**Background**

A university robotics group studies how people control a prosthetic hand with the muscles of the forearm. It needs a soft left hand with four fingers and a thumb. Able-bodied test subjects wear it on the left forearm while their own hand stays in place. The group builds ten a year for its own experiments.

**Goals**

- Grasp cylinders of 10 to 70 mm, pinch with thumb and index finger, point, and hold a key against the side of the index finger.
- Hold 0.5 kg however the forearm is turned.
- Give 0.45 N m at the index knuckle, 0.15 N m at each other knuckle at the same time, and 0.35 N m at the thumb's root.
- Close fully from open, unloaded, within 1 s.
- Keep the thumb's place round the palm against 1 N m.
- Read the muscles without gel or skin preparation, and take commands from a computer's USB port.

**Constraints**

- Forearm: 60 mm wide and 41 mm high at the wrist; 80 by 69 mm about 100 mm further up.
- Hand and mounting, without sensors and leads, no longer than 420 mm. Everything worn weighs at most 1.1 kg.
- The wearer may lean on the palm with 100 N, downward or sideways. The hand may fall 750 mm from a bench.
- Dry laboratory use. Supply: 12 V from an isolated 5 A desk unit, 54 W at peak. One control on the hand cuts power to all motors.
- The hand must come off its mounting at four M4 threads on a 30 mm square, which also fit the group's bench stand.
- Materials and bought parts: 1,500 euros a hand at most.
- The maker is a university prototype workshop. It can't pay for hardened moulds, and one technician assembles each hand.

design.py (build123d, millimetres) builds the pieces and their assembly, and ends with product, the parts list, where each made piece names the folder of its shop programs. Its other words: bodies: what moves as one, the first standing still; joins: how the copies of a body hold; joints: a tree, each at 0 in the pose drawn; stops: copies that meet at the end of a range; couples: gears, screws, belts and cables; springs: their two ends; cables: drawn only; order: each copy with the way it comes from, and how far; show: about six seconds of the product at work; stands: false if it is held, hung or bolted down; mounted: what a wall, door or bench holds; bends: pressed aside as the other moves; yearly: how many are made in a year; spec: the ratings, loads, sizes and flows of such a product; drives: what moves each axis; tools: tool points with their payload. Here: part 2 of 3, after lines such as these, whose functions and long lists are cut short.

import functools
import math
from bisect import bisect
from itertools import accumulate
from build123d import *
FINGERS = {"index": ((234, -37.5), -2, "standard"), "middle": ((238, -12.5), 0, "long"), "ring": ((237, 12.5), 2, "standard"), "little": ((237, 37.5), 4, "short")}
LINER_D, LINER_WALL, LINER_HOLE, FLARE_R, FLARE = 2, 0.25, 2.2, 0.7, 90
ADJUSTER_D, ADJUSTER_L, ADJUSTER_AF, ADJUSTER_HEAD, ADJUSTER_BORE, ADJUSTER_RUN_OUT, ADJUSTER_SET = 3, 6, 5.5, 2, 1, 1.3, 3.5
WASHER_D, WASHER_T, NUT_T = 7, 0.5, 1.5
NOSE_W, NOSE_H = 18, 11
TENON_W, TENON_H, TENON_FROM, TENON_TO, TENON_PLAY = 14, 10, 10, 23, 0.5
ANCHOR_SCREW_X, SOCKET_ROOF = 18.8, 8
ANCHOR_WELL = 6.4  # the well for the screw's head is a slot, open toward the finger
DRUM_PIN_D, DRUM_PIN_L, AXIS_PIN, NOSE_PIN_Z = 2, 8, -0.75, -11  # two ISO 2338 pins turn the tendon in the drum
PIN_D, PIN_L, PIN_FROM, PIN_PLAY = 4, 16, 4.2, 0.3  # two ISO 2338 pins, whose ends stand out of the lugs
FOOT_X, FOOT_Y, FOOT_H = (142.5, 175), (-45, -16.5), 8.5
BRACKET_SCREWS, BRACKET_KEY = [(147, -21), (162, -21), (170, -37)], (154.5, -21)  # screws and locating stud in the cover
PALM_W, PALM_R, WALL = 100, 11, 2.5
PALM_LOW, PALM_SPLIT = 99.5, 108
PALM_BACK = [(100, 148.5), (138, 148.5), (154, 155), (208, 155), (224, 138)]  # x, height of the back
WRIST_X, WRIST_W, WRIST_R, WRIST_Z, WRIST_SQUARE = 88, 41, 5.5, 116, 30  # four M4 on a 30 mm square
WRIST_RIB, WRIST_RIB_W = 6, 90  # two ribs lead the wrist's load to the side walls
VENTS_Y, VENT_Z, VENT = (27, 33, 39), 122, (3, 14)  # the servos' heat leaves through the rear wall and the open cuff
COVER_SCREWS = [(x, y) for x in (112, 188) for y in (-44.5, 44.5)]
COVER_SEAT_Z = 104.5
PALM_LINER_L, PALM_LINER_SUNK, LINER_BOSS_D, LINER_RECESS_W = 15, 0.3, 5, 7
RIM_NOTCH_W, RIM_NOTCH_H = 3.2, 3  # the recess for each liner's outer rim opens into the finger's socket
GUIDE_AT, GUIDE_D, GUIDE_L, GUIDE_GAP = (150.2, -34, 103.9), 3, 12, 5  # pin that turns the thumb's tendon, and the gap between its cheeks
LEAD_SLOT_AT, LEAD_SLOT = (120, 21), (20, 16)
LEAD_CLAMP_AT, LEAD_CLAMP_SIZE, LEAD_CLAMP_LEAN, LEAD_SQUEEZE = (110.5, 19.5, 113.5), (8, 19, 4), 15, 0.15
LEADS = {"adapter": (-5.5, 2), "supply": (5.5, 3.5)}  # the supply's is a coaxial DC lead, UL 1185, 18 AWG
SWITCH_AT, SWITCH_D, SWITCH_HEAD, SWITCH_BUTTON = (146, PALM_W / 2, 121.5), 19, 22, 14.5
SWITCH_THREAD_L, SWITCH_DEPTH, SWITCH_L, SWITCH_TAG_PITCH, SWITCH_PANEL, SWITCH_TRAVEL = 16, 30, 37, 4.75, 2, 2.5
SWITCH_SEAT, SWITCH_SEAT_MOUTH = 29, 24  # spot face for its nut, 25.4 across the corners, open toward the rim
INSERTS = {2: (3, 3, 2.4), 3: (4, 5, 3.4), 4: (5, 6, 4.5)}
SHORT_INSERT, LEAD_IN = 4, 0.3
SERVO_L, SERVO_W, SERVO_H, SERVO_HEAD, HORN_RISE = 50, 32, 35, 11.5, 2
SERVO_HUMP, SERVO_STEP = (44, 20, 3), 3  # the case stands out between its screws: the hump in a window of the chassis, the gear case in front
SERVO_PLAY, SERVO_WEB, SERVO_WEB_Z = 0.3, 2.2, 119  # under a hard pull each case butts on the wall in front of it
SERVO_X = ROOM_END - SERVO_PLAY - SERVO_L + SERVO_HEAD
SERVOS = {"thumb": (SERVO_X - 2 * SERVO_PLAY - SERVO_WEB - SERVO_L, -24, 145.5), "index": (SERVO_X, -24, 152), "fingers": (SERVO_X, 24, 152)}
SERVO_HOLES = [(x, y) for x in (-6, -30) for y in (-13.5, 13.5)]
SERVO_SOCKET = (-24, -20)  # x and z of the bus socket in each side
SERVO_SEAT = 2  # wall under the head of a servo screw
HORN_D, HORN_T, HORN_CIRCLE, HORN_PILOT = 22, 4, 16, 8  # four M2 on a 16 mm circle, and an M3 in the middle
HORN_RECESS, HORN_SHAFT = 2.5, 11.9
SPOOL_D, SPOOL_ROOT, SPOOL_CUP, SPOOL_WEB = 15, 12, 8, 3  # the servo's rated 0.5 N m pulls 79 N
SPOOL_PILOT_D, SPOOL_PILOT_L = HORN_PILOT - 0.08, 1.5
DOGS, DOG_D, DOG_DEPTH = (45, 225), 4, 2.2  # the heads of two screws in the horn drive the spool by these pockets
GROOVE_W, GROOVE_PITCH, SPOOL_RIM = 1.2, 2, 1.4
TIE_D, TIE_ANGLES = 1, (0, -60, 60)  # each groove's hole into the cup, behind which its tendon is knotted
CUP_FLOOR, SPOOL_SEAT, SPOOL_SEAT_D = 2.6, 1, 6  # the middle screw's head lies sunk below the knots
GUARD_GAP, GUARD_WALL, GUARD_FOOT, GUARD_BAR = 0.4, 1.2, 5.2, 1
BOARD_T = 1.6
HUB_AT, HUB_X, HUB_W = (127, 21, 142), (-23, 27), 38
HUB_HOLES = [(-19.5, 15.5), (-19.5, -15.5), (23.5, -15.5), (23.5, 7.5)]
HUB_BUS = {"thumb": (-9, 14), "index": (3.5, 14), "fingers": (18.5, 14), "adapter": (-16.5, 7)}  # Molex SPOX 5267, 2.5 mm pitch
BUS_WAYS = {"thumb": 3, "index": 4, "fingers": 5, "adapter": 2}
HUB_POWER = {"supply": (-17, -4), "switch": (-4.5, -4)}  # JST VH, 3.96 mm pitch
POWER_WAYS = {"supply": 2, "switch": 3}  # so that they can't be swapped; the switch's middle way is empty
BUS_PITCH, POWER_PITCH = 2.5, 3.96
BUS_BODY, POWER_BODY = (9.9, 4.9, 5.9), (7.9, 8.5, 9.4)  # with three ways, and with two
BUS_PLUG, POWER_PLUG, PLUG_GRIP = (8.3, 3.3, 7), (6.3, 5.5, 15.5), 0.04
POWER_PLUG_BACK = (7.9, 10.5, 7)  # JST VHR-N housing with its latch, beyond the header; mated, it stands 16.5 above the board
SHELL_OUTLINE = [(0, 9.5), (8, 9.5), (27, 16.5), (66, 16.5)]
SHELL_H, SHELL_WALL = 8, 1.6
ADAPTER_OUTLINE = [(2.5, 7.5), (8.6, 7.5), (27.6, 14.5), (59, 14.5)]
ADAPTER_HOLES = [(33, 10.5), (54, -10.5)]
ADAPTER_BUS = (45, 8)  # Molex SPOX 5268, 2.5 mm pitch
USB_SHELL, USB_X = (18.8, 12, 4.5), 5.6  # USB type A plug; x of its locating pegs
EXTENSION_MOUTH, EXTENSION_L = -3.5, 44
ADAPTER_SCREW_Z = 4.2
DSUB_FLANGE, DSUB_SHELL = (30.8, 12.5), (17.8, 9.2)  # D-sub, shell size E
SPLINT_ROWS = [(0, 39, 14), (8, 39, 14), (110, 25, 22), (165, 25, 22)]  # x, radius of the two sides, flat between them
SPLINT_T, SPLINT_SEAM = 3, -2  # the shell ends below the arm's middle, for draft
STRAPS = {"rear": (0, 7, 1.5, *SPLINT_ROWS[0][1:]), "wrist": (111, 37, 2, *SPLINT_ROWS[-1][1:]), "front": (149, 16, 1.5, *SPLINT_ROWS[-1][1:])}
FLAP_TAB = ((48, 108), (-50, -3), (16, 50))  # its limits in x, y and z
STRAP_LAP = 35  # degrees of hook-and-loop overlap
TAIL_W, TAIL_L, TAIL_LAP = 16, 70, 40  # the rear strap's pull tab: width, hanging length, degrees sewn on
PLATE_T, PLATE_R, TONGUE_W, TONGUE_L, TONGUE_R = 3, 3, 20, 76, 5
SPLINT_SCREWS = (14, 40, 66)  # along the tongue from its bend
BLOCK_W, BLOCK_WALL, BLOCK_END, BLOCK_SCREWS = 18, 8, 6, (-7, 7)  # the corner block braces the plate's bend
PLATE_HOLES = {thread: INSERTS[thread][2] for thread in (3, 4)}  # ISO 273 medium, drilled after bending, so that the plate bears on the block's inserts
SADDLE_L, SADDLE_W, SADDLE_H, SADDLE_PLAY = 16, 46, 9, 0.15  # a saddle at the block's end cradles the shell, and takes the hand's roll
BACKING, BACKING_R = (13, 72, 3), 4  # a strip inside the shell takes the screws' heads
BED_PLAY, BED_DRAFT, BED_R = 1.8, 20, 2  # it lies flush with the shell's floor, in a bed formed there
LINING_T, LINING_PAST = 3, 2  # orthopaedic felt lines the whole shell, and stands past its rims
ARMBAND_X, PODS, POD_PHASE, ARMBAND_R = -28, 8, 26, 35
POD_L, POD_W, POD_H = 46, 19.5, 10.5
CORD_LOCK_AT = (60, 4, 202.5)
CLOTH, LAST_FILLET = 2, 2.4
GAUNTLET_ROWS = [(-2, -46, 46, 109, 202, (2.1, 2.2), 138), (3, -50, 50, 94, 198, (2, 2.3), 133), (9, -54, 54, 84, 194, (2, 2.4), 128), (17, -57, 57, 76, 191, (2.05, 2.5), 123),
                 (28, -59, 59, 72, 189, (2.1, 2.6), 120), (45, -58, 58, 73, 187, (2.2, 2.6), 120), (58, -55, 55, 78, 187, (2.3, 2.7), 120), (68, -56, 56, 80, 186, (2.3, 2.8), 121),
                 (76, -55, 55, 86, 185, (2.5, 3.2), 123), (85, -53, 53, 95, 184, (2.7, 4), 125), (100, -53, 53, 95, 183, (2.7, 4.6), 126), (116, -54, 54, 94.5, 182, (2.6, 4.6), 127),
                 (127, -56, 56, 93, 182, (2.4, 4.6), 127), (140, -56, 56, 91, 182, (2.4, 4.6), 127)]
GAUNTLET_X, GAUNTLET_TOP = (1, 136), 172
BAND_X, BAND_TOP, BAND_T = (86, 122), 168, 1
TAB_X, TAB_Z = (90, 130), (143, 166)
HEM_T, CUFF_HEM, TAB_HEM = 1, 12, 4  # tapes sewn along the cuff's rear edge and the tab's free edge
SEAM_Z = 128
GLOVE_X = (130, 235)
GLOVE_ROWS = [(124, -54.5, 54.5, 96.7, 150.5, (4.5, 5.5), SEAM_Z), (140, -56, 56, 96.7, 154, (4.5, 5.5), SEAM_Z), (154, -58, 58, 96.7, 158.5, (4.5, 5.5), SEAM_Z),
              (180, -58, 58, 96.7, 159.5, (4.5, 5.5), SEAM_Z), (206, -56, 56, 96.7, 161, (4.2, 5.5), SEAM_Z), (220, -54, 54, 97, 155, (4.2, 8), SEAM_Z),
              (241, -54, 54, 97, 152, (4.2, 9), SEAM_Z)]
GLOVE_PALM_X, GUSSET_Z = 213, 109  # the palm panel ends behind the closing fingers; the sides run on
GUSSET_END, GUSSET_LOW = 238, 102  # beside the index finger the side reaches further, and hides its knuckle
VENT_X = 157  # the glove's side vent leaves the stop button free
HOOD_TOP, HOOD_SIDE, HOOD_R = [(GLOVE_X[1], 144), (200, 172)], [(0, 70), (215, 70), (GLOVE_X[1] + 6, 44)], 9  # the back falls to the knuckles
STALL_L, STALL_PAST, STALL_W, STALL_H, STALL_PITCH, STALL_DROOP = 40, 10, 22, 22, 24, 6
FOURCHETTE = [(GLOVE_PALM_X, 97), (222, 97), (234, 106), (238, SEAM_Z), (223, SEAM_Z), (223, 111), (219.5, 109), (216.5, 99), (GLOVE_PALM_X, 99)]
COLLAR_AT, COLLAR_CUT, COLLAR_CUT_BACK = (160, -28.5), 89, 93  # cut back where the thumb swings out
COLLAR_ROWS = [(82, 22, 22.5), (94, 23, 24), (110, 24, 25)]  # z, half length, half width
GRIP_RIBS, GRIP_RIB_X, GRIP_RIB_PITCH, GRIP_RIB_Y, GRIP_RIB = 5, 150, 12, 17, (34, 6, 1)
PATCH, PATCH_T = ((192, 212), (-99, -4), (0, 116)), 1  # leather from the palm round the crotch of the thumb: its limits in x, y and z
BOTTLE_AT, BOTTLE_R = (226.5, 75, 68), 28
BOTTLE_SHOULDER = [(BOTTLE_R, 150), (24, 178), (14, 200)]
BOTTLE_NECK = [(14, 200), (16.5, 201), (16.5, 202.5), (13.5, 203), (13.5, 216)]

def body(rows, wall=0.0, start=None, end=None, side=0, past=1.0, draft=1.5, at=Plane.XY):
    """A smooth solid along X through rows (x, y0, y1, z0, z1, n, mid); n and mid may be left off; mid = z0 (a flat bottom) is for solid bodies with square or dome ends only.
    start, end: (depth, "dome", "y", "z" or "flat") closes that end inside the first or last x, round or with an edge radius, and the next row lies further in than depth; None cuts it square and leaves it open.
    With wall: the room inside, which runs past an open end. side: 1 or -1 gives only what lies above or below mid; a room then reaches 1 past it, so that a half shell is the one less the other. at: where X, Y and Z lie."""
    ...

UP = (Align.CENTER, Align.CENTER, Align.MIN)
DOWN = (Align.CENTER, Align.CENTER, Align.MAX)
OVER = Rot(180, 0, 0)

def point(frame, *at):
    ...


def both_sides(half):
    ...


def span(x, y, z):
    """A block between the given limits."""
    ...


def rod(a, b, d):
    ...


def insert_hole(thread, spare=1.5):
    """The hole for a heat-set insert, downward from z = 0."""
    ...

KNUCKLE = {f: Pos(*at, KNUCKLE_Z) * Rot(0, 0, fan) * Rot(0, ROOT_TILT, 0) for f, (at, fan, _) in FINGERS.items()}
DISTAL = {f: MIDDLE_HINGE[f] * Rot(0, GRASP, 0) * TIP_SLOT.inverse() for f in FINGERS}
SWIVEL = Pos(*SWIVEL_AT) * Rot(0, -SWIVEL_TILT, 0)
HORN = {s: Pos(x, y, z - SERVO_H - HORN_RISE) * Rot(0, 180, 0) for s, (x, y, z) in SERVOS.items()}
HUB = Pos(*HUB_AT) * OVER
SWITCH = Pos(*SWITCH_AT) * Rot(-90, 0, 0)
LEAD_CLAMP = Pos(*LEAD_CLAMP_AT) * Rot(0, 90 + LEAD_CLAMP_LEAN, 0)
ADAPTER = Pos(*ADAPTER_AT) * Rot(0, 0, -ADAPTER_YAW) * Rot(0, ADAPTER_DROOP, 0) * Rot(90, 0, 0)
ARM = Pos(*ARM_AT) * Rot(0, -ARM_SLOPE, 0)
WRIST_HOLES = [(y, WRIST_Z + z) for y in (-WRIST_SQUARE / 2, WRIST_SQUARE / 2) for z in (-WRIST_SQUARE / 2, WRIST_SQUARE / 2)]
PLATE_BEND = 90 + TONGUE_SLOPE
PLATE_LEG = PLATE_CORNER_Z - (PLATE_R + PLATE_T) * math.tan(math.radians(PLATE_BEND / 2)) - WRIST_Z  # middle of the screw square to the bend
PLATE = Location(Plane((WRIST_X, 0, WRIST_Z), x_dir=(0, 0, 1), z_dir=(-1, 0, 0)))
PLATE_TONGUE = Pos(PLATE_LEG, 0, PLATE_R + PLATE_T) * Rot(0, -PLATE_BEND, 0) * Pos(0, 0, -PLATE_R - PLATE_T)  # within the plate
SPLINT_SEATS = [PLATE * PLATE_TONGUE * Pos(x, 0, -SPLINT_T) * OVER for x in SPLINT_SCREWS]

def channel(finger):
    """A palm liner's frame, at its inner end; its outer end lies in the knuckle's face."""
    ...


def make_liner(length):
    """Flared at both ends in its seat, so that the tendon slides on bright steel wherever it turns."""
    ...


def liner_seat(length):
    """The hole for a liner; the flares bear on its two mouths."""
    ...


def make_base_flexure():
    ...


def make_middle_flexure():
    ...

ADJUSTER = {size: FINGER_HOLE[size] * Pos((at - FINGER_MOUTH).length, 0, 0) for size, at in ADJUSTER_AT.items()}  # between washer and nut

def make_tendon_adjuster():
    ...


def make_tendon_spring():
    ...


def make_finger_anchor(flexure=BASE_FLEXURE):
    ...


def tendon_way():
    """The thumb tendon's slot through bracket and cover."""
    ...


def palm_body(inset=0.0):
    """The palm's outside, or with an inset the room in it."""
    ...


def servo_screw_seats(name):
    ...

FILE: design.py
def lead_grooves():
    return [rod((-LEAD_CLAMP_SIZE[0] / 2, y, 0), (LEAD_CLAMP_SIZE[0] / 2, y, 0), d * (1 - LEAD_SQUEEZE)) for y, d in LEADS.values()]


def make_lead_clamp():
    with BuildPart() as clamp:
        Box(*LEAD_CLAMP_SIZE, align=UP)
        chamfer(clamp.faces().sort_by(Axis.Z)[-1].edges(), 0.5)
        Hole(INSERTS[3][2] / 2)
        add(lead_grooves(), mode=Mode.SUBTRACT)
    return clamp.part


def make_palm_chassis():
    rear, mid_wall = PALM_BACK[0][0], palm_body(WALL / 2)
    with BuildPart() as chassis:
        add(palm_body())
        add(palm_body(WALL), mode=Mode.SUBTRACT)
        split(bisect_by=Plane.XY.offset(PALM_SPLIT))
        # Wrist block, hollow between its four inserts
        with BuildSketch(Plane.YZ.offset(WRIST_X)):
            with Locations((0, WRIST_Z)):
                RectangleRounded(WRIST_W, WRIST_W, WRIST_R)
        extrude(amount=rear - WRIST_X)
        for z in (PALM_SPLIT, WRIST_Z + WRIST_W / 2 - WRIST_RIB):
            with BuildSketch(Plane.XY.offset(z)):
                Polygon(*both_sides([(WRIST_X, WRIST_W / 2), (rear, WRIST_RIB_W / 2)]), align=None)
            extrude(amount=WRIST_RIB)
        with BuildSketch(Plane.YZ.offset(WRIST_X)):
            with Locations((0, WRIST_Z)):
                Circle(13)
        extrude(amount=rear - WRIST_X - 1, mode=Mode.SUBTRACT)
        for y, z in WRIST_HOLES:
            add(Pos(WRIST_X, y, z) * Rot(0, -90, 0) * insert_hole(4), mode=Mode.SUBTRACT)
        with BuildSketch(Plane.YZ.offset(rear)):
            with Locations(*[(side * y, VENT_Z) for y in VENTS_Y for side in (-1, 1)]):
                SlotOverall(VENT[1], VENT[0], rotation=90)
        extrude(amount=WALL, mode=Mode.SUBTRACT)
        # Fixed jaw of the lead clamp
        add(LEAD_CLAMP * Box(*LEAD_CLAMP_SIZE[:2], 12, align=DOWN, mode=Mode.PRIVATE) & mid_wall)
        add([LEAD_CLAMP * room for room in (insert_hole(3), *lead_grooves())], mode=Mode.SUBTRACT)
        # Posts for the cover's screws
        with BuildSketch(Plane.XY.offset(PALM_SPLIT)):
            with Locations(*COVER_SCREWS):
                Circle(4)
        extrude(amount=35)
        for x, y in COVER_SCREWS:
            add(Pos(x, y, PALM_SPLIT) * OVER * insert_hole(3), mode=Mode.SUBTRACT)
        # Servo seats, screwed through the back, and a window for each case's hump
        for name in SERVOS:
            for seat in servo_screw_seats(name):
                add(seat * rod((0, 0, -SERVO_SEAT), (0, 0, 9), 7) & mid_wall)
                add(seat * rod((0, 0, -SERVO_SEAT - 1), (0, 0, 0), INSERTS[2][2]), mode=Mode.SUBTRACT)
                add(seat * rod((0, 0, 0), (0, 0, 9), 4.6), mode=Mode.SUBTRACT)
            with BuildSketch(Plane(HORN[name]).offset(-HORN_RISE - SERVO_H)):
                with Locations((SERVO_HEAD - SERVO_L / 2, 0)):
                    RectangleRounded(SERVO_HUMP[0] + 2 * SERVO_PLAY, SERVO_HUMP[1] + 2 * SERVO_PLAY, 3 + SERVO_PLAY)
            extrude(amount=-12, mode=Mode.SUBTRACT)
        web = SERVO_X - SERVO_HEAD - SERVO_PLAY
        add(span((web - SERVO_WEB, web), (-PALM_W, SERVOS["index"][1] + HORN_D / 2), (SERVO_WEB_Z, 199)) & mid_wall)
        # Posts of the hub board
        for x, y in HUB_HOLES:
            add(HUB * rod((x, y, 0), (x, y, -15), 6.4) & mid_wall)
            add(HUB * Pos(x, y, 0) * insert_hole(2), mode=Mode.SUBTRACT)
        add(SWITCH * rod((0, 0, 1), (0, 0, -WALL - 1), SWITCH_D + 0.3), mode=Mode.SUBTRACT)
        with BuildSketch(Plane(SWITCH).offset(-WALL)):
            Circle(SWITCH_SEAT / 2)
            Rectangle(SWITCH_SEAT_MOUTH, SWITCH_SEAT, align=(Align.CENTER, Align.MIN))
        extrude(amount=-4, mode=Mode.SUBTRACT)
        # Knuckles: socket, screw and tendon channel of each finger
        for finger, knuckle in KNUCKLE.items():
            face = Plane(knuckle * Pos(-TENON_FROM, 0, 0) * Location(Plane.YZ))
            with BuildSketch(face):
                with Locations((0, -0.4)):
                    RectangleRounded(NOSE_W + 2, 18.6, 3)
            extrude(amount=-10)
            liner = channel(finger)
            add(liner * rod((1, 0, 0), (PALM_LINER_L - 1, 0, 0), LINER_BOSS_D))
            with BuildSketch(face):
                with Locations((0, -TENON_PLAY / 2)):  # the screw draws the tenon against the roof
                    RectangleRounded(TENON_W + TENON_PLAY, TENON_H + TENON_PLAY, 1)
            extrude(amount=TENON_FROM - TENON_TO - 0.4, mode=Mode.SUBTRACT)
            with BuildSketch(face):
                with Locations((0, -TENON_PLAY / 2)):
                    RectangleRounded(TENON_W + TENON_PLAY + 0.8, TENON_H + TENON_PLAY + 0.8, 1.4)
            extrude(amount=-0.5, taper=45, mode=Mode.SUBTRACT)
            screw = knuckle * Pos(-ANCHOR_SCREW_X, 0, SOCKET_ROOF)
            add(screw * rod((0, 0, -4), (0, 0, 0), INSERTS[3][2]), mode=Mode.SUBTRACT)
            with BuildSketch(Plane(screw)):
                SlotCenterPoint((ANCHOR_SCREW_X / 2, 0), (0, 0), ANCHOR_WELL)
            extrude(amount=30, mode=Mode.SUBTRACT)
            add(liner * liner_seat(PALM_LINER_L), mode=Mode.SUBTRACT)
            add(liner * Pos(PALM_LINER_L, 0, 0) * span((-LINER_WALL, 2), (-RIM_NOTCH_W / 2, RIM_NOTCH_W / 2), (0, RIM_NOTCH_H)), mode=Mode.SUBTRACT)
            add(liner * span((-8, 0), (-LINER_RECESS_W / 2, LINER_RECESS_W / 2), (-8, 2)), mode=Mode.SUBTRACT)  # the tendon comes to it aslant
    return chassis.part


def make_palm_cover():
    floor, (x0, x1), (y0, y1) = PALM_LOW + WALL, FOOT_X, FOOT_Y
    guide_x, guide_y, guide_z = GUIDE_AT
    with BuildPart() as cover:
        add(palm_body())
        with BuildSketch(Plane.XY.offset(PALM_LOW)):  # flat seat of the swivel
            with Locations(((x0 + x1) / 2, (y0 + y1) / 2)):
                RectangleRounded(x1 - x0, y1 - y0, 5)
        extrude(amount=WALL + 1)
        add(palm_body(WALL), mode=Mode.SUBTRACT)
        add(span((0, PALM_BACK[0][0] + 0.2), (-WRIST_W / 2 - 1, WRIST_W / 2 + 1), (0, 199)), mode=Mode.SUBTRACT)
        split(bisect_by=Plane.XY.offset(PALM_SPLIT), keep=Keep.BOTTOM)
        # Lips that locate it in the chassis
        for side in (-1, 1):
            with BuildSketch(Plane.XY.offset(PALM_SPLIT - 4)):
                with Locations((170, side * (PALM_W / 2 - WALL - 1.2))):
                    RectangleRounded(24, 1.8, 0.5)
            extrude(amount=6)
        with BuildSketch(Plane.XY.offset(COVER_SEAT_Z - 0.5)):
            with Locations(*COVER_SCREWS):
                Circle(4.4)
            with Locations(*[(x, y * 0.96) for x, y in COVER_SCREWS]):
                Circle(4.4)
        extrude(amount=PALM_SPLIT - COVER_SEAT_Z + 0.5)
        for x, y in COVER_SCREWS:
            add(rod((x, y * 0.96, floor - 0.6), (x, y * 0.96, COVER_SEAT_Z), 9.4) & span((x - 6, x + 6), sorted((y * 0.8, y)), (floor - 1, PALM_SPLIT)))
            add(rod((x, y, PALM_LOW - 1), (x, y, COVER_SEAT_Z), 6.2), mode=Mode.SUBTRACT)
            add(rod((x, y, COVER_SEAT_Z), (x, y, PALM_SPLIT + 1), INSERTS[3][2]), mode=Mode.SUBTRACT)
        # Two cheeks carry the pin over which the thumb's tendon turns.
        with BuildSketch(Plane.XY.offset(floor - 0.5)):
            with Locations(*[(guide_x, guide_y + side * (GUIDE_L + GUIDE_GAP) / 4) for side in (-1, 1)]):
                RectangleRounded(8, (GUIDE_L - GUIDE_GAP) / 2, 1)
        extrude(amount=5)
        add(rod((guide_x, guide_y - GUIDE_L / 2 - 0.5, guide_z), (guide_x, guide_y + GUIDE_L / 2 + 0.5, guide_z), GUIDE_D + PIN_PLAY), mode=Mode.SUBTRACT)
        add(SWIVEL * tendon_way(), mode=Mode.SUBTRACT)
        with BuildSketch(Plane.XY.offset(PALM_LOW)):
            with Locations(*BRACKET_SCREWS):
                Circle(INSERTS[3][2] / 2)
            with Locations(BRACKET_KEY):
                Circle(2.2)
            with Locations(LEAD_SLOT_AT):
                RectangleRounded(*LEAD_SLOT, 4)
        extrude(amount=WALL, mode=Mode.SUBTRACT)
    return cover.part


# ---- Drives: z along the horn's axis, from its face
SERVO_THREADS = [Pos(x, y, z) * turn for x, y in SERVO_HOLES for z, turn in ((-HORN_RISE - SERVO_H, OVER), (-HORN_RISE - SERVO_STEP, Pos()))]
DOG_PLACES = [Rot(0, 0, angle) * Pos(HORN_CIRCLE / 2, 0, 0) for angle in DOGS]
GUARD_HOLES = SERVO_HOLES[1::2]  # on the side away from the tendons


def make_servo_case():
    middle, back = SERVO_HEAD - SERVO_L / 2, -HORN_RISE - SERVO_H
    with BuildPart() as case:
        with BuildSketch(Plane.XY.offset(back)) as flange:
            with Locations((middle, 0)):
                Rectangle(SERVO_L, SERVO_W)
            chamfer(flange.vertices().group_by(Axis.X)[-1], 5)
            chamfer(flange.vertices().group_by(Axis.X)[0], 2)
        extrude(amount=SERVO_H - SERVO_STEP)
        with BuildSketch(Plane.XY.offset(back)):
            with Locations((middle, 0)):
                RectangleRounded(*SERVO_HUMP[:2], 3)
        extrude(amount=-SERVO_HUMP[2])
        with BuildSketch(Plane.XY.offset(-HORN_RISE)):  # gear case
            with Locations((middle, 0)):
                RectangleRounded(SERVO_L, HORN_D + 3, 6)
            with Locations(*SERVO_HOLES):
                Circle(GUARD_FOOT / 2 + 0.2, mode=Mode.SUBTRACT)
        extrude(amount=-SERVO_STEP)
        with Locations((0, 0, 0)):
            Cylinder(HORN_D / 2 + 0.3, HORN_T + 0.1, align=DOWN, mode=Mode.SUBTRACT)
            Cylinder(HORN_PILOT / 2 + 0.03, HORN_SHAFT + 0.1, align=DOWN, mode=Mode.SUBTRACT)
        with Locations(*SERVO_THREADS):
            Cylinder(1, 6, align=DOWN, mode=Mode.SUBTRACT)
        with Locations(*[(SERVO_SOCKET[0], side * SERVO_W / 2, SERVO_SOCKET[1]) for side in (-1, 1)]):
            Box(BUS_PLUG[0], 10, BUS_PLUG[1], mode=Mode.SUBTRACT)
    return case.part


def make_servo_horn():
    with BuildPart() as horn:
        Cylinder(HORN_D / 2, HORN_T, align=DOWN)
        Cylinder(HORN_PILOT / 2, HORN_SHAFT, align=DOWN)
        Cylinder(HORN_PILOT / 2, HORN_RECESS, align=DOWN, mode=Mode.SUBTRACT)
        Cylinder(1.5, HORN_SHAFT - 1, align=DOWN, mode=Mode.SUBTRACT)
        with PolarLocations(HORN_CIRCLE / 2, 4, DOGS[0]):
            Cylinder(1, HORN_T, align=DOWN, mode=Mode.SUBTRACT)
    return horn.part


def grooves(count):
    return [SPOOL_WEB + GROOVE_W / 2 + k * GROOVE_PITCH for k in range(count)]


def spool_height(count):
    return grooves(count)[-1] + SPOOL_RIM


def make_spool(count):
    """A barrel with a groove for each tendon. After a dead turn each line passes through its own hole and ends in a stopper knot in the cup. The middle screw holds only the spool."""
    height = spool_height(count)
    with BuildPart() as spool:
        Cylinder(HORN_D / 2, SPOOL_WEB, align=UP)
        Cylinder(SPOOL_D / 2, height, align=UP)
        Cylinder(SPOOL_PILOT_D / 2, SPOOL_PILOT_L, align=DOWN)
        chamfer(spool.edges().sort_by(Axis.Z)[0], LEAD_IN)
        with BuildSketch(Plane.XZ):
            with Locations(*[(SPOOL_D / 2, z) for z in grooves(count)]):
                Rectangle(SPOOL_D - SPOOL_ROOT, GROOVE_W)
        revolve(axis=Axis.Z, mode=Mode.SUBTRACT)
        with Locations((0, 0, CUP_FLOOR)):
            Cylinder(SPOOL_CUP / 2, height, align=UP, mode=Mode.SUBTRACT)
            CounterBoreHole(INSERTS[3][2] / 2, SPOOL_SEAT_D / 2, CUP_FLOOR - SPOOL_SEAT)
        with Locations(*DOG_PLACES):
            Cylinder(DOG_D / 2, DOG_DEPTH, align=UP, mode=Mode.SUBTRACT)
        for z, angle in zip(grooves(count), TIE_ANGLES):
            add(Rot(0, 0, angle) * rod((SPOOL_CUP / 2 - 1, 0, z), (SPOOL_D / 2, 0, z), TIE_D), mode=Mode.SUBTRACT)
    return spool.part


def make_spool_guard(count):
    """A shroud that stands closer to the spool than the line is thick, so that a slack tendon stays in its groove. Its gap is open from top to bottom, and so passes over the strung tendons."""
    skirt, bore, low, lid = HORN_D / 2 + GUARD_GAP, SPOOL_D / 2 + GUARD_GAP, GUARD_GAP - HORN_RISE, SPOOL_WEB + GUARD_GAP
    near, far = map(Vector, GUARD_HOLES)
    with BuildPart() as guard:
        with BuildSketch(Plane.XY.offset(low)):
            SlotCenterPoint((near + far) / 2, far, GUARD_FOOT)
            with Locations(near):
                Rectangle(-near.X, GUARD_FOOT, align=(Align.MIN, Align.CENTER))
        extrude(amount=GUARD_BAR - low)
        with Locations((0, 0, low)):
            Cylinder(skirt + GUARD_WALL, lid + GUARD_WALL - low, align=UP)
            Cylinder(bore + GUARD_WALL, spool_height(count) - low, align=UP)
            Cylinder(skirt, lid - low, align=UP, mode=Mode.SUBTRACT)
        Hole(bore)
        with Locations(*GUARD_HOLES):
            Cylinder(GUARD_FOOT / 2, HORN_RISE + SERVO_STEP, align=DOWN)
            Hole(INSERTS[2][2] / 2)
        add(span((-HORN_D, 1.5), (-HORN_D, 0), (low, HORN_D)), mode=Mode.SUBTRACT)
    return guard.part


# ---- Boards, sockets and plugs
def bus_pins(x, y, ways=3):
    return [(x + (k - (ways - 1) / 2) * BUS_PITCH, y) for k in range(ways)]


def power_pins(ways, x=0, y=0):
    return [(x + (k - (ways - 1) / 2) * POWER_PITCH, y) for k in range(ways)]


def widened(size, ways):
    """A two-way housing's size, with that many ways."""
    return (size[0] + (ways - 2) * POWER_PITCH, *size[1:])


def bus_size(size, ways):
    """A three-way housing's size, with that many ways."""
    return (size[0] + (ways - 3) * BUS_PITCH, *size[1:])


def make_hub_board():
    with BuildPart() as board:
        with BuildSketch():
            with Locations((sum(HUB_X) / 2, 0)):
                RectangleRounded(HUB_X[1] - HUB_X[0], HUB_W, 2)
            with Locations(*HUB_HOLES):
                Circle(1.1, mode=Mode.SUBTRACT)
            with Locations(*[pin for name, at in HUB_BUS.items() for pin in bus_pins(*at, BUS_WAYS[name])]):
                Circle(0.425, mode=Mode.SUBTRACT)
            with Locations(*[pin for name, at in HUB_POWER.items() for pin in power_pins(POWER_WAYS[name], *at)]):
                Circle(0.85, mode=Mode.SUBTRACT)
        extrude(amount=BOARD_T)
    return board.part


def make_adapter_board():
    with BuildPart() as board:
        with BuildSketch():
            Polygon(*both_sides(ADAPTER_OUTLINE), align=None)
            with Locations(*ADAPTER_HOLES):
                Circle(1.25, mode=Mode.SUBTRACT)
            with Locations(*bus_pins(*ADAPTER_BUS)):
                Circle(0.425, mode=Mode.SUBTRACT)
            with Locations((USB_X, -2.3), (USB_X, 2.3)):
                Circle(0.55, mode=Mode.SUBTRACT)
            with Locations((USB_X, -5.7), (USB_X, 5.7)):
                SlotOverall(2.5, 0.9, mode=Mode.SUBTRACT)
        extrude(amount=BOARD_T)
    return board.part


def header(size, plug, pins, pin_d):
    """A shrouded header that stands on z = 0, with a key slot in its front wall."""
    with BuildPart() as socket:
        Box(*size, align=UP)
        with Locations((0, 0, 1)):
            Box(*plug, align=UP, mode=Mode.SUBTRACT)
            with Locations((0, plug[1] / 2, 1)):
                Box(2, 4, plug[2], align=UP, mode=Mode.SUBTRACT)
        with Locations(*pins):
            Cylinder(pin_d / 2, 3, align=DOWN)
    return socket.part


def make_bus_socket(ways):
    return header(bus_size(BUS_BODY, ways), bus_size(BUS_PLUG, ways), bus_pins(0, 0, ways), 0.7)


def make_power_socket(ways):
    return header(widened(POWER_BODY, ways), widened(POWER_PLUG, ways), power_pins(ways), 1.5)


def make_angled_bus_socket():
    width, height, depth = BUS_BODY
    with BuildPart() as socket:
        with Locations((0, 2.65, 0)):
            Box(width, 8, height, align=UP)
        with Locations((0, 6.65, height / 2)):
            Box(BUS_PLUG[0], 2 * (depth - 1), BUS_PLUG[1], mode=Mode.SUBTRACT)
        with Locations(*bus_pins(0, 0)):
            Cylinder(0.35, 3, align=DOWN)
    return socket.part


def plug_housing(size):
    with BuildPart() as plug:
        Box(size[0] + PLUG_GRIP, *size[1:], align=UP)
        chamfer(plug.faces().sort_by(Axis.Z)[0].edges(), 0.3)
        with Locations((0, 0, size[2])):
            Box(size[0] + 1, size[1], 1, align=DOWN)  # grip
    return plug.part


def make_bus_plug(ways=3):
    return plug_housing(bus_size(BUS_PLUG, ways))


def make_power_plug(ways):
    with BuildPart() as plug:
        add(plug_housing(widened(POWER_PLUG, ways)))
        with Locations((0, 0, POWER_PLUG[2])):
            Box(*widened(POWER_PLUG_BACK, ways), align=DOWN)
    return plug.part


def make_stop_switch():
    with BuildPart() as switch:
        Cylinder(SWITCH_HEAD / 2, 2, align=UP)
        chamfer(switch.edges().sort_by(Axis.Z)[-1], 0.8)
        Cylinder(SWITCH_D / 2, SWITCH_THREAD_L, align=DOWN)
        Cylinder(SWITCH_D / 2 - 1, SWITCH_DEPTH, align=DOWN)
        with GridLocations(SWITCH_TAG_PITCH, 1, 3, 1):
            Box(0.5, 2.8, SWITCH_L, align=DOWN)
        with Locations(*[Location((k * SWITCH_TAG_PITCH, 0, 2 - SWITCH_L), (0, 90, 0)) for k in (-1, 0, 1)]):
            Cylinder(0.6, 1, mode=Mode.SUBTRACT)
        with Locations((0, 0, -0.6 - SWITCH_TRAVEL)):
            Cylinder(SWITCH_BUTTON / 2 + 0.1, 9, align=UP, mode=Mode.SUBTRACT)
    return switch.part


def make_stop_button():
    with BuildPart() as button:
        with Locations((0, 0, -0.5)):
            Cylinder(SWITCH_BUTTON / 2, 2.8, align=UP)
        fillet(button.edges().sort_by(Axis.Z)[-1], 0.25)
    return button.part


def make_switch_nut():
    with BuildPart() as nut:
        with BuildSketch(Plane.XY.offset(-SWITCH_PANEL)):
            RegularPolygon(SWITCH_HEAD / 2, 6, major_radius=False)
            Circle(SWITCH_D / 2 + 0.04, mode=Mode.SUBTRACT)
        extrude(amount=-3)
    return nut.part


# ---- USB adapter: z = 0 is the middle of its board and the seam of its shells
USB_MIDDLE = BOARD_T / 2 + USB_SHELL[2] / 2
USB_MOUTH = USB_X + 1 - USB_SHELL[0]


def adapter_shell(side):
    """The half on the parts' side (1) or behind the board (-1)."""
    end = SHELL_OUTLINE[-1][0]
    with BuildPart() as shell:
        with BuildSketch() as plan:
            Polygon(*both_sides(SHELL_OUTLINE), align=None)
            fillet(plan.vertices().filter_by_position(Axis.X, 1, end - 1), 15)
            fillet(plan.vertices().filter_by_position(Axis.X, -1, 1) + plan.vertices().filter_by_position(Axis.X, end - 1, end + 1), 2.6)
        extrude(amount=side * SHELL_H)
        fillet(shell.faces().sort_by(Axis.Z)[-1 if side > 0 else 0].edges(), 2)
        with BuildSketch():
            add(plan.sketch)
            offset(amount=-SHELL_WALL)
        extrude(amount=side * (SHELL_H - SHELL_WALL), mode=Mode.SUBTRACT)
        with BuildSketch(Plane.XY.offset(side * BOARD_T / 2)):  # posts clamp the board
            with Locations(*ADAPTER_HOLES):
                Circle(2.7 if side > 0 else 3.3)
        extrude(amount=side * (SHELL_H - SHELL_WALL))
        add(span((end - 3, end + 1), (-10, 10), (-5.5, 5.5)), mode=Mode.SUBTRACT)
        for x, y in ADAPTER_HOLES:
            if side > 0:
                add(rod((x, y, 0), (x, y, SHELL_H - 2), 1.75), mode=Mode.SUBTRACT)
            else:
                add(rod((x, y, 0), (x, y, -SHELL_H), 2.6), mode=Mode.SUBTRACT)
                add(rod((x, y, -ADAPTER_SCREW_Z), (x, y, -SHELL_H), 4.6), mode=Mode.SUBTRACT)
        if side > 0:
            add(span((-1, 3), (-USB_SHELL[1] / 2 - 0.2, USB_SHELL[1] / 2 + 0.2), (-1, USB_MIDDLE + USB_SHELL[2] / 2 + 0.2)), mode=Mode.SUBTRACT)
            add(span((ADAPTER_BUS[0] - 5.3, ADAPTER_BUS[0] + 5.3), (13, 20), (-1, 5.9)), mode=Mode.SUBTRACT)
    return shell.part


def make_adapter_front_shell():
    return adapter_shell(1)


def make_adapter_back_shell():
    return adapter_shell(-1)


def make_usb_plug():
    length, width, height = USB_SHELL
    with BuildPart() as plug:
        with Locations((USB_MOUTH + length / 2, 0, USB_MIDDLE)):
            Box(length, width, height)
        with Locations((USB_MOUTH, 0, USB_MIDDLE + 1)):
            Box(18, width - 0.6, 1.9, mode=Mode.SUBTRACT)
        with Locations((USB_X, -5.7, BOARD_T / 2), (USB_X, 5.7, BOARD_T / 2)):
            Box(1.4, 0.4, 2.4, align=DOWN)
    return plug.part


def make_d_sub():
    edge, end = ADAPTER_OUTLINE[-1][0], SHELL_OUTLINE[-1][0]
    with BuildPart() as d_sub:
        with BuildSketch(Plane.YZ.offset(end)):
            RectangleRounded(*DSUB_FLANGE, 1.2)
            with Locations((-12.5, 0), (12.5, 0)):
                Circle(1.55, mode=Mode.SUBTRACT)
        extrude(amount=0.8)
        for length, grow, mode in ((6.8, 0, Mode.ADD), (edge + 2 - end, 0.5, Mode.ADD)):
            with BuildSketch(Plane.YZ.offset(end)) as shell:
                Trapezoid(DSUB_SHELL[0] + 0.8 + grow, DSUB_SHELL[1] + grow, 80)
                fillet(shell.vertices(), 2.5)
            extrude(amount=length, mode=mode)
        with BuildSketch(Plane.YZ.offset(end + 0.8)) as mouth:
            Trapezoid(DSUB_SHELL[0] - 0.2, DSUB_SHELL[1] - 1, 80)
            fillet(mouth.vertices(), 2)
        extrude(amount=7, mode=Mode.SUBTRACT)
        for count, z in ((5, 1.4), (4, -1.4)):  # pins, whose solder cups straddle the board
            with BuildSketch(Plane.YZ.offset(edge - 3)):
                with Locations((0, math.copysign(BOARD_T / 2 + 0.5, z))):
                    with GridLocations(2.77, 1, count, 1):
                        Rectangle(1, 1)
            extrude(amount=end - edge + 9)
    return d_sub.part


def make_usb_extension_socket():
    with BuildPart() as socket:
        for x, width, height, radius in ((0, 16.5, 10, 2), (26, 16.5, 10, 2), (33, 11, 8.5, 3), (34, 7.5, 7.5, 3.5), (EXTENSION_L, 5.5, 5.5, 2.5)):
            with BuildSketch(Plane.YZ.offset(EXTENSION_MOUTH - x)):
                with Locations((0, USB_MIDDLE)):
                    RectangleRounded(width, height, radius)
        loft(ruled=True)
        with Locations((EXTENSION_MOUTH, 0, USB_MIDDLE)):
            Box(2 * (EXTENSION_MOUTH - USB_MOUTH), USB_SHELL[1], USB_SHELL[2] - PLUG_GRIP, mode=Mode.SUBTRACT)
    return socket.part


def make_ferrite_bead():
    with BuildPart() as bead:
        Cylinder(4.5, 12)
        fillet(bead.edges().filter_by(GeomType.CIRCLE), 2.5)
        Hole(LEADS["supply"][1] / 2)
    return bead.part

# ---- Mount and brace
def make_mounting_plate():
    with BuildPart() as plate:
        with BuildSketch():
            RectangleRounded(WRIST_W, WRIST_W, WRIST_R)
            with Locations((PLATE_LEG / 2, 0)):
                Rectangle(PLATE_LEG, TONGUE_W)
            with GridLocations(WRIST_SQUARE, WRIST_SQUARE, 2, 2):
                Circle(INSERTS[4][2] / 2, mode=Mode.SUBTRACT)
            with Locations(*[(x, 0) for x in BLOCK_SCREWS]):
                Circle(PLATE_HOLES[4] / 2, mode=Mode.SUBTRACT)
        extrude(amount=PLATE_T)
        with BuildSketch(Plane.YZ.offset(PLATE_LEG)):
            with Locations((0, PLATE_T / 2)):
                Rectangle(TONGUE_W, PLATE_T)
        revolve(axis=Axis((PLATE_LEG, 0, PLATE_R + PLATE_T), (0, -1, 0)), revolution_arc=PLATE_BEND)
        with BuildSketch(Plane(PLATE_TONGUE)) as tongue:
            Rectangle(TONGUE_L, TONGUE_W, align=(Align.MIN, Align.CENTER))
            fillet(tongue.vertices().group_by(Axis.X)[-1], TONGUE_R)
            with Locations(*[(x, 0) for x in SPLINT_SCREWS]):
                Circle(PLATE_HOLES[3] / 2, mode=Mode.SUBTRACT)
        extrude(amount=PLATE_T)
    return plate.part


BLOCK_INSERTS = [Pos(x, 0, PLATE_T) * OVER for x in BLOCK_SCREWS]
SPLINT_INSERTS = [PLATE_TONGUE * Pos(x, 0, PLATE_T) * OVER for x in SPLINT_SCREWS]


def make_corner_block():
    """It fills the plate's corner, takes the splint's screws and cradles its shell."""
    low, end = BLOCK_SCREWS[0] - BLOCK_END, SPLINT_SCREWS[-1] + BLOCK_END
    under = [point(PLATE_TONGUE, x, 0, PLATE_T + depth) for x, depth in ((0, 0), (end, 0), (end, BLOCK_WALL))]
    with BuildPart() as block:
        with BuildSketch(Plane.XZ) as side:
            Polygon((low, PLATE_T), (PLATE_LEG, PLATE_T), *[(corner.X, corner.Z) for corner in under], (low, PLATE_T + BLOCK_WALL), align=None)
            window = offset(side.sketch, -BLOCK_WALL - 2, mode=Mode.PRIVATE)
            offset(window, 2, mode=Mode.SUBTRACT)
        extrude(amount=BLOCK_W / 2, both=True)
        with BuildSketch(Plane(PLATE_TONGUE * Pos(end, 0, 0) * Location(Plane.YZ))):
            half = [(BLOCK_W / 2, PLATE_T + BLOCK_WALL), (SADDLE_W / 2, PLATE_T), (SADDLE_W / 2, -SADDLE_H), (TONGUE_W / 2 + 0.5, -SADDLE_H), (TONGUE_W / 2 + 0.5, PLATE_T)]
            Polygon(*half[::-1], *[(-y, z) for y, z in half], align=None)
        extrude(amount=-SADDLE_L)
        add([PLATE.inverse() * ARM * room for room in (forearm(-SADDLE_PLAY), strip_bed(SPLINT_T + 1))], mode=Mode.SUBTRACT)
        add([place * insert_hole(4, spare=2.5) for place in BLOCK_INSERTS] + [place * insert_hole(3, spare=7) for place in SPLINT_INSERTS], mode=Mode.SUBTRACT)
    return block.part


def forearm(inset=0.0, past=0.0):
    """The brace from outside, or with an inset the forearm in it."""
    first, *middle, last = SPLINT_ROWS
    with BuildPart() as arm:
        for x, radius, flat in ((first[0] - past, *first[1:]), *middle, (last[0] + past, *last[1:])):
            with BuildSketch(Plane.YZ.offset(x)):
                SlotCenterToCenter(flat, 2 * (radius - inset))
        loft(ruled=True)
    return arm.part


def strip_bed(grow=0.0):
    """The hollow for the backing strip, in the brace's frame; grown by the shell's wall, the bead outside it."""
    width, length, thick = BACKING
    with BuildPart() as bed:
        with BuildSketch(Plane(ARM.inverse() * SPLINT_SEATS[1])):
            RectangleRounded(length + 2 * BED_PLAY, width + 2 * BED_PLAY, BACKING_R + BED_PLAY)
        extrude(amount=thick + 2, taper=-BED_DRAFT)
        fillet(bed.faces().filter_by(GeomType.PLANE).sort_by(SortBy.AREA)[-2].edges(), BED_R)
        if grow:
            offset(amount=grow)
    return bed.part


def make_splint_shell():
    with BuildPart() as shell:
        add([forearm(), strip_bed(SPLINT_T)])
        add([forearm(SPLINT_T, past=1), strip_bed()], mode=Mode.SUBTRACT)
        split(bisect_by=Plane.XY.offset(SPLINT_SEAM), keep=Keep.BOTTOM)
        with Locations(*[ARM.inverse() * seat for seat in SPLINT_SEATS]):
            Hole(INSERTS[3][2] / 2, SPLINT_T + 1)
    return shell.part


BACKING_HOLES = [(x - SPLINT_SCREWS[1], 0) for x in SPLINT_SCREWS]


def make_backing_strip():
    width, length, thick = BACKING
    with BuildPart() as strip:
        with BuildSketch():
            RectangleRounded(length, width, BACKING_R)
        extrude(amount=thick)
        with Locations(*[(x, y, thick) for x, y in BACKING_HOLES]):
            CounterSinkHole(INSERTS[3][2] / 2, INSERTS[3][2], thick, 90)
    return strip.part


def make_splint_flap():
    with BuildPart() as flap:
        add(forearm())
        add(forearm(SPLINT_T, past=1), mode=Mode.SUBTRACT)
        split(bisect_by=Plane.XY.offset(SPLINT_SEAM))
    return flap.part


def make_flap_tab():
    """The flap's hook-and-loop closure."""
    with BuildPart() as tab:
        add(forearm(-CLOTH))
        add(forearm(past=1), mode=Mode.SUBTRACT)
        add(span(*FLAP_TAB), mode=Mode.INTERSECT)
    return tab.part


def make_splint_lining():
    with BuildPart() as lining:
        add(forearm(SPLINT_T, past=LINING_PAST))
        add(forearm(SPLINT_T + LINING_T, past=LINING_PAST + 1), mode=Mode.SUBTRACT)
        split(bisect_by=Plane.XY.offset(SPLINT_SEAM + LINING_PAST), keep=Keep.BOTTOM)
    return lining.part


def strap_runs(name):
    """Round the brace from the inner end: each straight length, and the inner radius and angle of the turn after it."""
    _, _, thick, radius, flat = STRAPS[name]
    return [(flat, radius, 180), (flat, radius + thick / 2, 180), (flat, radius + thick, STRAP_LAP)]


def make_strap(name):
    """Webbing that overlaps itself on top of the arm, where hook and loop hold it."""
    _, width, thick, radius, flat = STRAPS[name]
    with BuildPart() as strap:
        with BuildSketch(Plane.YZ):
            with BuildLine() as middle:
                at, heading = Vector(flat / 2, radius + thick / 2), Vector(-1, 0)
                for length, inner, angle in strap_runs(name):
                    run = Line(at, at + heading * length)
                    turn = JernArc(run @ 1, heading, inner + thick / 2, angle)
                    at, heading = turn @ 1, turn % 1
            trace(middle.line, thick - 0.02)
        extrude(amount=width)
    return strap.part


TAIL_T = STRAPS["rear"][2]
TAIL_R = strap_runs("rear")[1][1] + TAIL_T


def make_strap_tail():
    with BuildPart() as tail:
        with BuildSketch(Plane.YZ):
            with BuildLine() as middle:
                run = Line((TAIL_R + TAIL_T / 2, -TAIL_L), (TAIL_R + TAIL_T / 2, 0))
                JernArc(run @ 1, run % 1, TAIL_R + TAIL_T / 2, TAIL_LAP)
            trace(middle.line, TAIL_T)
        extrude(amount=TAIL_W)
    return tail.part


# ---- Glove
def gauntlet_last(grow=0.0):
    return body([(x, y0 - grow, y1 + grow, z0 - grow, z1 + grow, n, mid) for x, y0, y1, z0, z1, n, mid in GAUNTLET_ROWS], draft=0)


def cloth_on_last(grow, thick, x, y, z):
    """Cloth that lies on the gauntlet's last, trimmed to the given limits."""
    with BuildPart() as panel:
        add(Solid.thicken(Shell([face for face in gauntlet_last(grow).faces() if face.geom_type != GeomType.PLANE]), thick))
        add(span(x, y, z), mode=Mode.INTERSECT)
    return panel.part


NEAR, FAR = (-99, 0), (0, 99)


def make_gauntlet_thumb_side():
    return cloth_on_last(0, CLOTH, GAUNTLET_X, NEAR, (0, GAUNTLET_TOP))


def make_gauntlet_far_side():
    return mirror(make_gauntlet_thumb_side(), Plane.XZ)


def make_wrist_band_thumb_side():
    return cloth_on_last(CLOTH, BAND_T, BAND_X, NEAR, (0, BAND_TOP))


def make_wrist_band_far_side():
    return mirror(make_wrist_band_thumb_side(), Plane.XZ)


def make_wrist_band_tab():
    return cloth_on_last(CLOTH + BAND_T, CLOTH, TAB_X, NEAR, TAB_Z)


def make_tab_hem():
    return cloth_on_last(2 * CLOTH + BAND_T, HEM_T, TAB_X, NEAR, (TAB_Z[0], TAB_Z[0] + TAB_HEM))


def make_cuff_hem_thumb_side():
    return cloth_on_last(CLOTH, HEM_T, (GAUNTLET_X[0], GAUNTLET_X[0] + CUFF_HEM), NEAR, (0, GAUNTLET_TOP))


def make_cuff_hem_far_side():
    return mirror(make_cuff_hem_thumb_side(), Plane.XZ)


def thumb_collar(inset=0.0):
    with BuildPart() as collar:
        for z, long, wide in COLLAR_ROWS:
            with BuildSketch(Plane.XY.offset(z - inset / 2)):
                with Locations(COLLAR_AT):
                    RectangleRounded(2 * (long - inset), 2 * (wide - inset), 13 - inset)
        loft()
    return collar.part


def glove_body(inset, side):
    """Inside the cloth the sections are a little squarer, which keeps its thickness at the corners."""
    return body([(*row[:5], tuple(n * (1 + inset / 25) for n in row[5]), row[6]) for row in GLOVE_ROWS], inset, side=side, draft=0)


def glove_palm_last(inset=0.0):
    with BuildPart() as last:
        add(glove_body(inset, -1))
        add(thumb_collar(inset))
        if inset:
            fillet(last.edges(Select.NEW).filter_by_position(Axis.Z, 0, GUSSET_Z), LAST_FILLET)
    return last.part


def palm_cloth(x, y, z):
    with BuildPart() as panel:
        add(glove_palm_last())
        add(glove_palm_last(CLOTH), mode=Mode.SUBTRACT)
        add(span(x, y, z), mode=Mode.INTERSECT)
    return panel.part


def make_glove_palm():
    return palm_cloth((GLOVE_X[0], GLOVE_PALM_X), (COLLAR_AT[1], FAR[1]), (COLLAR_CUT, GUSSET_Z))


def make_glove_thumb_side():
    return palm_cloth((GLOVE_X[0], GLOVE_PALM_X), (NEAR[0], COLLAR_AT[1]), (COLLAR_CUT_BACK, SEAM_Z + 1))


def make_glove_far_side():
    return palm_cloth((VENT_X, GLOVE_X[1]), FAR, (GUSSET_Z, SEAM_Z + 1))


def make_gusset():
    return palm_cloth((GLOVE_PALM_X, GUSSET_END), NEAR, (GUSSET_LOW, SEAM_Z + 1))


def make_palm_patch():
    with BuildPart() as patch:
        add(glove_body(-PATCH_T, -1))
        add(glove_body(0, -1), mode=Mode.SUBTRACT)
        add(span(*PATCH), mode=Mode.INTERSECT)
    return patch.part


def make_fourchette():
    """The strip between two fingers of the glove."""
    with BuildPart() as strip:
        with BuildSketch(Plane.XZ):
            Polygon(*FOURCHETTE, align=None)
        extrude(amount=CLOTH / 2, both=True)
    return strip.part


def glove_back_last(inset=0.0):
    with BuildPart() as stall:
        with BuildSketch(Plane.YZ.offset(-inset)):
            RectangleRounded(STALL_W - 2 * inset, 2 * (STALL_H - inset), STALL_W / 2 - 0.5 - inset)
        extrude(amount=inset - STALL_L)
        fillet(stall.faces().sort_by(Axis.X)[-1].edges(), HOOD_R - inset)
    with BuildPart() as last:
        add(glove_body(inset, 0))
        with BuildSketch(Plane.XZ) as hood:
            Polygon((0, 0), (GLOVE_X[1], 0), *HOOD_TOP, (0, HOOD_TOP[-1][1]), align=None)
            fillet(hood.vertices(), HOOD_R)
            offset(amount=-inset)
        extrude(amount=PALM_W, both=True, mode=Mode.INTERSECT)
        with BuildSketch() as plan:
            Polygon(*both_sides(HOOD_SIDE), align=None)
            fillet(plan.vertices(), HOOD_R)
            offset(amount=-inset)
        extrude(amount=HOOD_TOP[-1][1], mode=Mode.INTERSECT)
        seam = Plane.XY.offset(SEAM_Z - bool(inset))
        split(bisect_by=seam)
        for k, ((x, _), _, _) in enumerate(FINGERS.values()):
            add(split(Pos(x + STALL_PAST, (k - 1.5) * STALL_PITCH, SEAM_Z) * Rot(0, STALL_DROOP, 0) * stall.part, seam, mode=Mode.PRIVATE))
            if inset:
                fillet(last.edges(Select.NEW).filter_by_position(Axis.Z, SEAM_Z, 199), LAST_FILLET)
    return last.part


def make_glove_back():
    with BuildPart() as panel:
        add(glove_back_last())
        add(glove_back_last(CLOTH), mode=Mode.SUBTRACT)
        split(bisect_by=Plane.YZ.offset(GLOVE_X[0]))
    return panel.part


def make_grip_rib():
    length, width, thick = GRIP_RIB
    with BuildPart() as rib:
        with BuildSketch():
            SlotOverall(length, width)
        extrude(amount=thick)
    return rib.part


def make_cord_lock():
    with BuildPart() as lock:
        with BuildSketch(Plane.XZ) as profile:
            Polygon((0, -11), (6.5, -11), (6.5, 4), (4.5, 4), (4.5, 7), (5.5, 7), (5.5, 11), (0, 11), align=None)
            fillet([v for v in profile.vertices() if v.X > 5 and abs(v.Y) > 10], 2.5)
        revolve(axis=Axis.Z)
        with Locations(Pos(0, 0, -2) * Rot(90, 0, 0)):
            Cylinder(2.2, 14, mode=Mode.SUBTRACT)
    return lock.part


# ---- Armband: x along the forearm, z out through a pod
def round_arm(k):
    return Rot(90 - POD_PHASE + k * 360 / PODS, 0, 0)


def make_armband_pod():
    with BuildPart() as pod:
        with BuildSketch(Plane.XY.offset(ARMBAND_R)):
            RectangleRounded(POD_L, POD_W, 2)
        extrude(amount=POD_H)
        chamfer(pod.faces().sort_by(Axis.Z)[-1].edges(), 0.8)
    return pod.part


def make_armband_flex():
    """A rim round each pod, and two folded strands from each pod to the next."""
    rim, half_gap = 1.6, 4.2
    with BuildPart() as flex:
        for k in range(PODS):
            with BuildSketch(Plane(round_arm(k) * Pos(0, 0, ARMBAND_R + 0.5))):
                RectangleRounded(POD_L + 2 * rim, POD_W + 2 * rim, 2 + rim)
            extrude(amount=POD_H - 4)
            with BuildSketch(Plane(round_arm(k + 0.5) * Pos(0, 0, ARMBAND_R + 2))):
                for end in (-1, 1):
                    Polygon(*[(end * x, y) for x, y in ((4, 0), (7, -2.2), (20, -half_gap - 3), (20, -half_gap + 0.5), (9, 0), (20, half_gap - 0.5), (20, half_gap + 3), (7, 2.2))][::end], align=None)
            extrude(amount=POD_H - 5)
        for k in range(PODS):
            with BuildSketch(Plane(round_arm(k) * Pos(0, 0, ARMBAND_R))):
                RectangleRounded(POD_L, POD_W, 2)
            extrude(amount=POD_H, mode=Mode.SUBTRACT)
    return flex.part


def make_armband_electrode():
    with BuildPart() as electrode:
        with BuildSketch():
            RectangleRounded(9, 11, 1.5)
        extrude(amount=-1)
    return electrode.part


def make_bottle():
    with BuildPart() as bottle:
        with BuildSketch(Plane.XZ):
            with BuildLine():
                ribs = [(BOTTLE_R - dip, z + dz) for z in range(22, 100, 15) for dip, dz in ((0, -2.5), (1.4, 0), (0, 2.5))]
                Polyline((0, 5), (15, 0), (23, 0), (BOTTLE_R, 6), *ribs, BOTTLE_SHOULDER[0])
                Spline(*BOTTLE_SHOULDER, tangents=((0, 1), (-0.5, 1)))
                Polyline(*BOTTLE_NECK, (12, 216), (12, 201), (13.2, 199.6))
                Spline((13.2, 199.6), (23.4, 177.8), (BOTTLE_R - 0.6, 150), tangents=((0.5, -1), (0, -1)))
                Polyline((BOTTLE_R - 0.6, 150), *[(r - 0.6, z) for r, z in ribs[::-1]], (BOTTLE_R - 0.6, 6.2), (22.7, 0.6), (15.1, 0.6), (0, 5.6), (0, 5))
            make_face()
        revolve(axis=Axis.Z)
    return bottle.part


# ---- Standard parts
def screw(d, length, head, height, socket):
    with BuildPart() as part:
        Cylinder(head / 2, height, align=UP)
        fillet(part.edges().sort_by(Axis.Z)[-1], 0.7 * height)
        Cylinder(d / 2, length, align=DOWN)
        with BuildSketch(Plane.XY.offset(height)):
            RegularPolygon(socket / 2, 6, major_radius=False)
        extrude(amount=-0.6 * height, mode=Mode.SUBTRACT)
    return part.part


def make_pan_screw(length):  # ISO 7045 M2
    return screw(2, length, 4, 1.6, 1.3)


def make_button_screw(d, length):  # ISO 7380
    return screw(d, length, 1.9 * d, 0.55 * d, {3: 2, 4: 2.5}[d])


def make_cap_screw():  # ISO 4762 M2 x 3
    with BuildPart() as part:
        Cylinder(1.9, 2, align=UP)
        chamfer(part.edges().sort_by(Axis.Z)[-1], 0.2)
        Cylinder(1, 3, align=DOWN)
        with BuildSketch(Plane.XY.offset(2)):
            RegularPolygon(0.75, 6, major_radius=False)
        extrude(amount=-1, mode=Mode.SUBTRACT)
    return part.part


def make_washer():  # ISO 7089 M3
    with BuildPart() as part:
        Cylinder(WASHER_D / 2, WASHER_T, align=UP)
        Hole(1.6)
    return part.part


def make_thin_nut():  # ISO 4035 M3
    with BuildPart() as part:
        with BuildSketch():
            RegularPolygon(ADJUSTER_AF / 2, 6, major_radius=False)
        extrude(amount=NUT_T)
        Hole(ADJUSTER_D / 2)
    return part.part


def make_countersunk_screw():  # ISO 10642 M3 x 16
    with BuildPart() as part:
        Cone(1.5, 3.36, 1.86, align=DOWN)
        Cylinder(1.5, 16, align=DOWN)
        with BuildSketch():
            RegularPolygon(1, 6, major_radius=False)
        extrude(amount=-1.1, mode=Mode.SUBTRACT)
    return part.part


def make_set_screw():  # ISO 4026 M3 x 5
    with BuildPart() as part:
        Cylinder(1.5, 5, align=DOWN)
        chamfer(part.edges().sort_by(Axis.Z)[0], 0.35)
        with BuildSketch():
            RegularPolygon(0.75, 6, major_radius=False)
        extrude(amount=-1.5, mode=Mode.SUBTRACT)
    return part.part


def make_tapping_screw():  # pan head, 2.2 x 9.5, for plastics
    with BuildPart() as part:
        add(screw(2.2, 7.7, 4.2, 1.8, 1.3))
        with Locations((0, 0, -7.7)):
            Cone(0.2, 1.1, 1.8, align=DOWN)
    return part.part


def make_insert(thread, length=None):
    with BuildPart() as part:
        Cylinder(INSERTS[thread][0] / 2, length or INSERTS[thread][1], align=DOWN)
        Hole(thread / 2)
    return part.part


def make_dowel(d, length):  # ISO 2338
    with BuildPart() as part:
        Cylinder(d / 2, length, align=UP)
        chamfer(part.edges().filter_by(GeomType.CIRCLE), d / 10)
    return part.part


# ---- Places of the small parts
SHARED = ("middle", "ring", "little")  # the fingers of one drive
TENDON_END = {f: DISTAL[f] * ADJUSTER[size] * Rot(0, 90, 0) for f, (_, _, size) in FINGERS.items()}  # z toward the fingertip
HUB_POSTS = [HUB * Pos(x, y, 0) for x, y in HUB_HOLES]
SERVO_PLUGS = {s: HORN[s] * Pos(SERVO_SOCKET[0], side * (SERVO_W / 2 - 5), SERVO_SOCKET[1]) * Rot(-90 * side, 0, 0) for s, side in (("thumb", 1), ("index", 1), ("fingers", -1))}
HUB_PLUGS = {name: HUB * Pos(*at, BOARD_T + 1) for name, at in (HUB_BUS | HUB_POWER).items()}
ADAPTER_SOCKET = ADAPTER * Pos(*ADAPTER_BUS, BOARD_T / 2)
ADAPTER_PLUG = ADAPTER_SOCKET * Pos(0, 7.65 - BUS_BODY[2], BUS_BODY[1] / 2) * Rot(-90, 0, 0)
ARMBAND = ARM * Pos(ARMBAND_X, 0, 0)
BEAD = Location(Plane((135, 56, 6), z_dir=(-0.85, 0, -0.53)))
CORD_LOCK = Pos(*CORD_LOCK_AT) * Rot(0, 90 - 6, 0)
BOTTLE = Pos(*BOTTLE_AT) * Rot(90, 0, 0)

if __name__ == "__main__":
    anchor, base_flexure, middle_flexure = make_finger_anchor(), make_base_flexure(), make_middle_flexure()
    servo_case, servo_horn, single_spool = make_servo_case(), make_servo_horn(), make_spool(1)
    single_guard, bus_plug = make_spool_guard(1), make_bus_plug()
    m2x4, m2x6, m2x10, tapping_screw, short_insert = make_pan_screw(4), make_pan_screw(6), make_pan_screw(10), make_tapping_screw(), make_insert(3, SHORT_INSERT)
    m3x8, m3x10, m4x8, cap_screw = make_button_screw(3, 8), make_button_screw(3, 10), make_button_screw(4, 8), make_cap_screw()
    adjuster, thin_nut, washer, tendon_spring = make_tendon_adjuster(), make_thin_nut(), make_washer(), make_tendon_spring()
    insert_m2, insert_m3, insert_m4 = (make_insert(thread) for thread in INSERTS)
    set_screw, countersunk_screw, swivel_pin, drum_pin = make_set_screw(), make_countersunk_screw(), make_dowel(PIN_D, PIN_L), make_dowel(DRUM_PIN_D, DRUM_PIN_L)
    pod, electrode, grip_rib, fourchette = make_armband_pod(), make_armband_electrode(), make_grip_rib(), make_fourchette()
    assembly = Compound(children=[
        make_palm_chassis(),  # Palm chassis-1
        make_palm_cover(),  # Palm cover-1
        *[Pos(WRIST_X, y, z) * Rot(0, -90, 0) * insert_m4 for y, z in WRIST_HOLES],  # Wrist insert
        *[Pos(x, y, PALM_SPLIT) * OVER * insert_m3 for x, y in COVER_SCREWS],  # Cover insert
        *[Pos(x, y, COVER_SEAT_Z) * OVER * m3x8 for x, y in COVER_SCREWS],  # Cover screw
        *[channel(f) * make_liner(PALM_LINER_L) for f in FINGERS],  # Palm liner
        *[HORN[s] * servo_case for s in SERVOS],  # Servo case
        *[HORN[s] * servo_horn for s in SERVOS],  # Servo horn
        *[seat * m2x6 for s in SERVOS for seat in servo_screw_seats(s)],  # Servo screw
        *[HORN[s] * single_spool for s in ("thumb", "index")],  # Single spool
        HORN["fingers"] * make_spool(3),  # Triple spool-1
        *[HORN[s] * place * cap_screw for s in SERVOS for place in DOG_PLACES],  # Horn screw, thread lock
        *[HORN[s] * Pos(0, 0, SPOOL_SEAT) * m3x10 for s in SERVOS],  # Spool clamp screw, thread lock
        *[HORN[s] * single_guard for s in ("thumb", "index")],  # Single spool guard
        HORN["fingers"] * make_spool_guard(3),  # Triple spool guard-1
        *[HORN[s] * Pos(x, y, GUARD_BAR) * m2x10 for s in SERVOS for x, y in GUARD_HOLES],  # Guard screw
        HUB * make_hub_board(),  # Hub board-1
        *[post * insert_m2 for post in HUB_POSTS],  # Hub insert
        *[post * Pos(0, 0, BOARD_T) * m2x4 for post in HUB_POSTS],  # Hub screw
        HUB * Pos(*HUB_BUS["thumb"], BOARD_T) * make_bus_socket(BUS_WAYS["thumb"]),  # Bus socket-1
        HUB * Pos(*HUB_BUS["index"], BOARD_T) * make_bus_socket(BUS_WAYS["index"]),  # Four-way bus socket-1
        HUB * Pos(*HUB_BUS["fingers"], BOARD_T) * make_bus_socket(BUS_WAYS["fingers"]),  # Five-way bus socket-1
        HUB * Pos(*HUB_BUS["adapter"], BOARD_T) * make_bus_socket(BUS_WAYS["adapter"]),  # Two-way bus socket-1
        HUB * Pos(*HUB_POWER["supply"], BOARD_T) * make_power_socket(POWER_WAYS["supply"]),  # Power socket-1
        HUB * Pos(*HUB_POWER["switch"], BOARD_T) * make_power_socket(POWER_WAYS["switch"]),  # Switch socket-1
        *[place * bus_plug for place in (HUB_PLUGS["thumb"], *SERVO_PLUGS.values(), ADAPTER_PLUG)],  # Bus plug
        HUB_PLUGS["index"] * make_bus_plug(BUS_WAYS["index"]),  # Four-way bus plug-1
        HUB_PLUGS["fingers"] * make_bus_plug(BUS_WAYS["fingers"]),  # Five-way bus plug-1
        HUB_PLUGS["adapter"] * make_bus_plug(BUS_WAYS["adapter"]),  # Two-way bus plug-1
        HUB_PLUGS["supply"] * make_power_plug(POWER_WAYS["supply"]),  # Power plug-1
        HUB_PLUGS["switch"] * make_power_plug(POWER_WAYS["switch"]),  # Switch plug-1
        LEAD_CLAMP * make_lead_clamp(),  # Lead clamp-1
        LEAD_CLAMP * insert_m3,  # Lead clamp insert-1
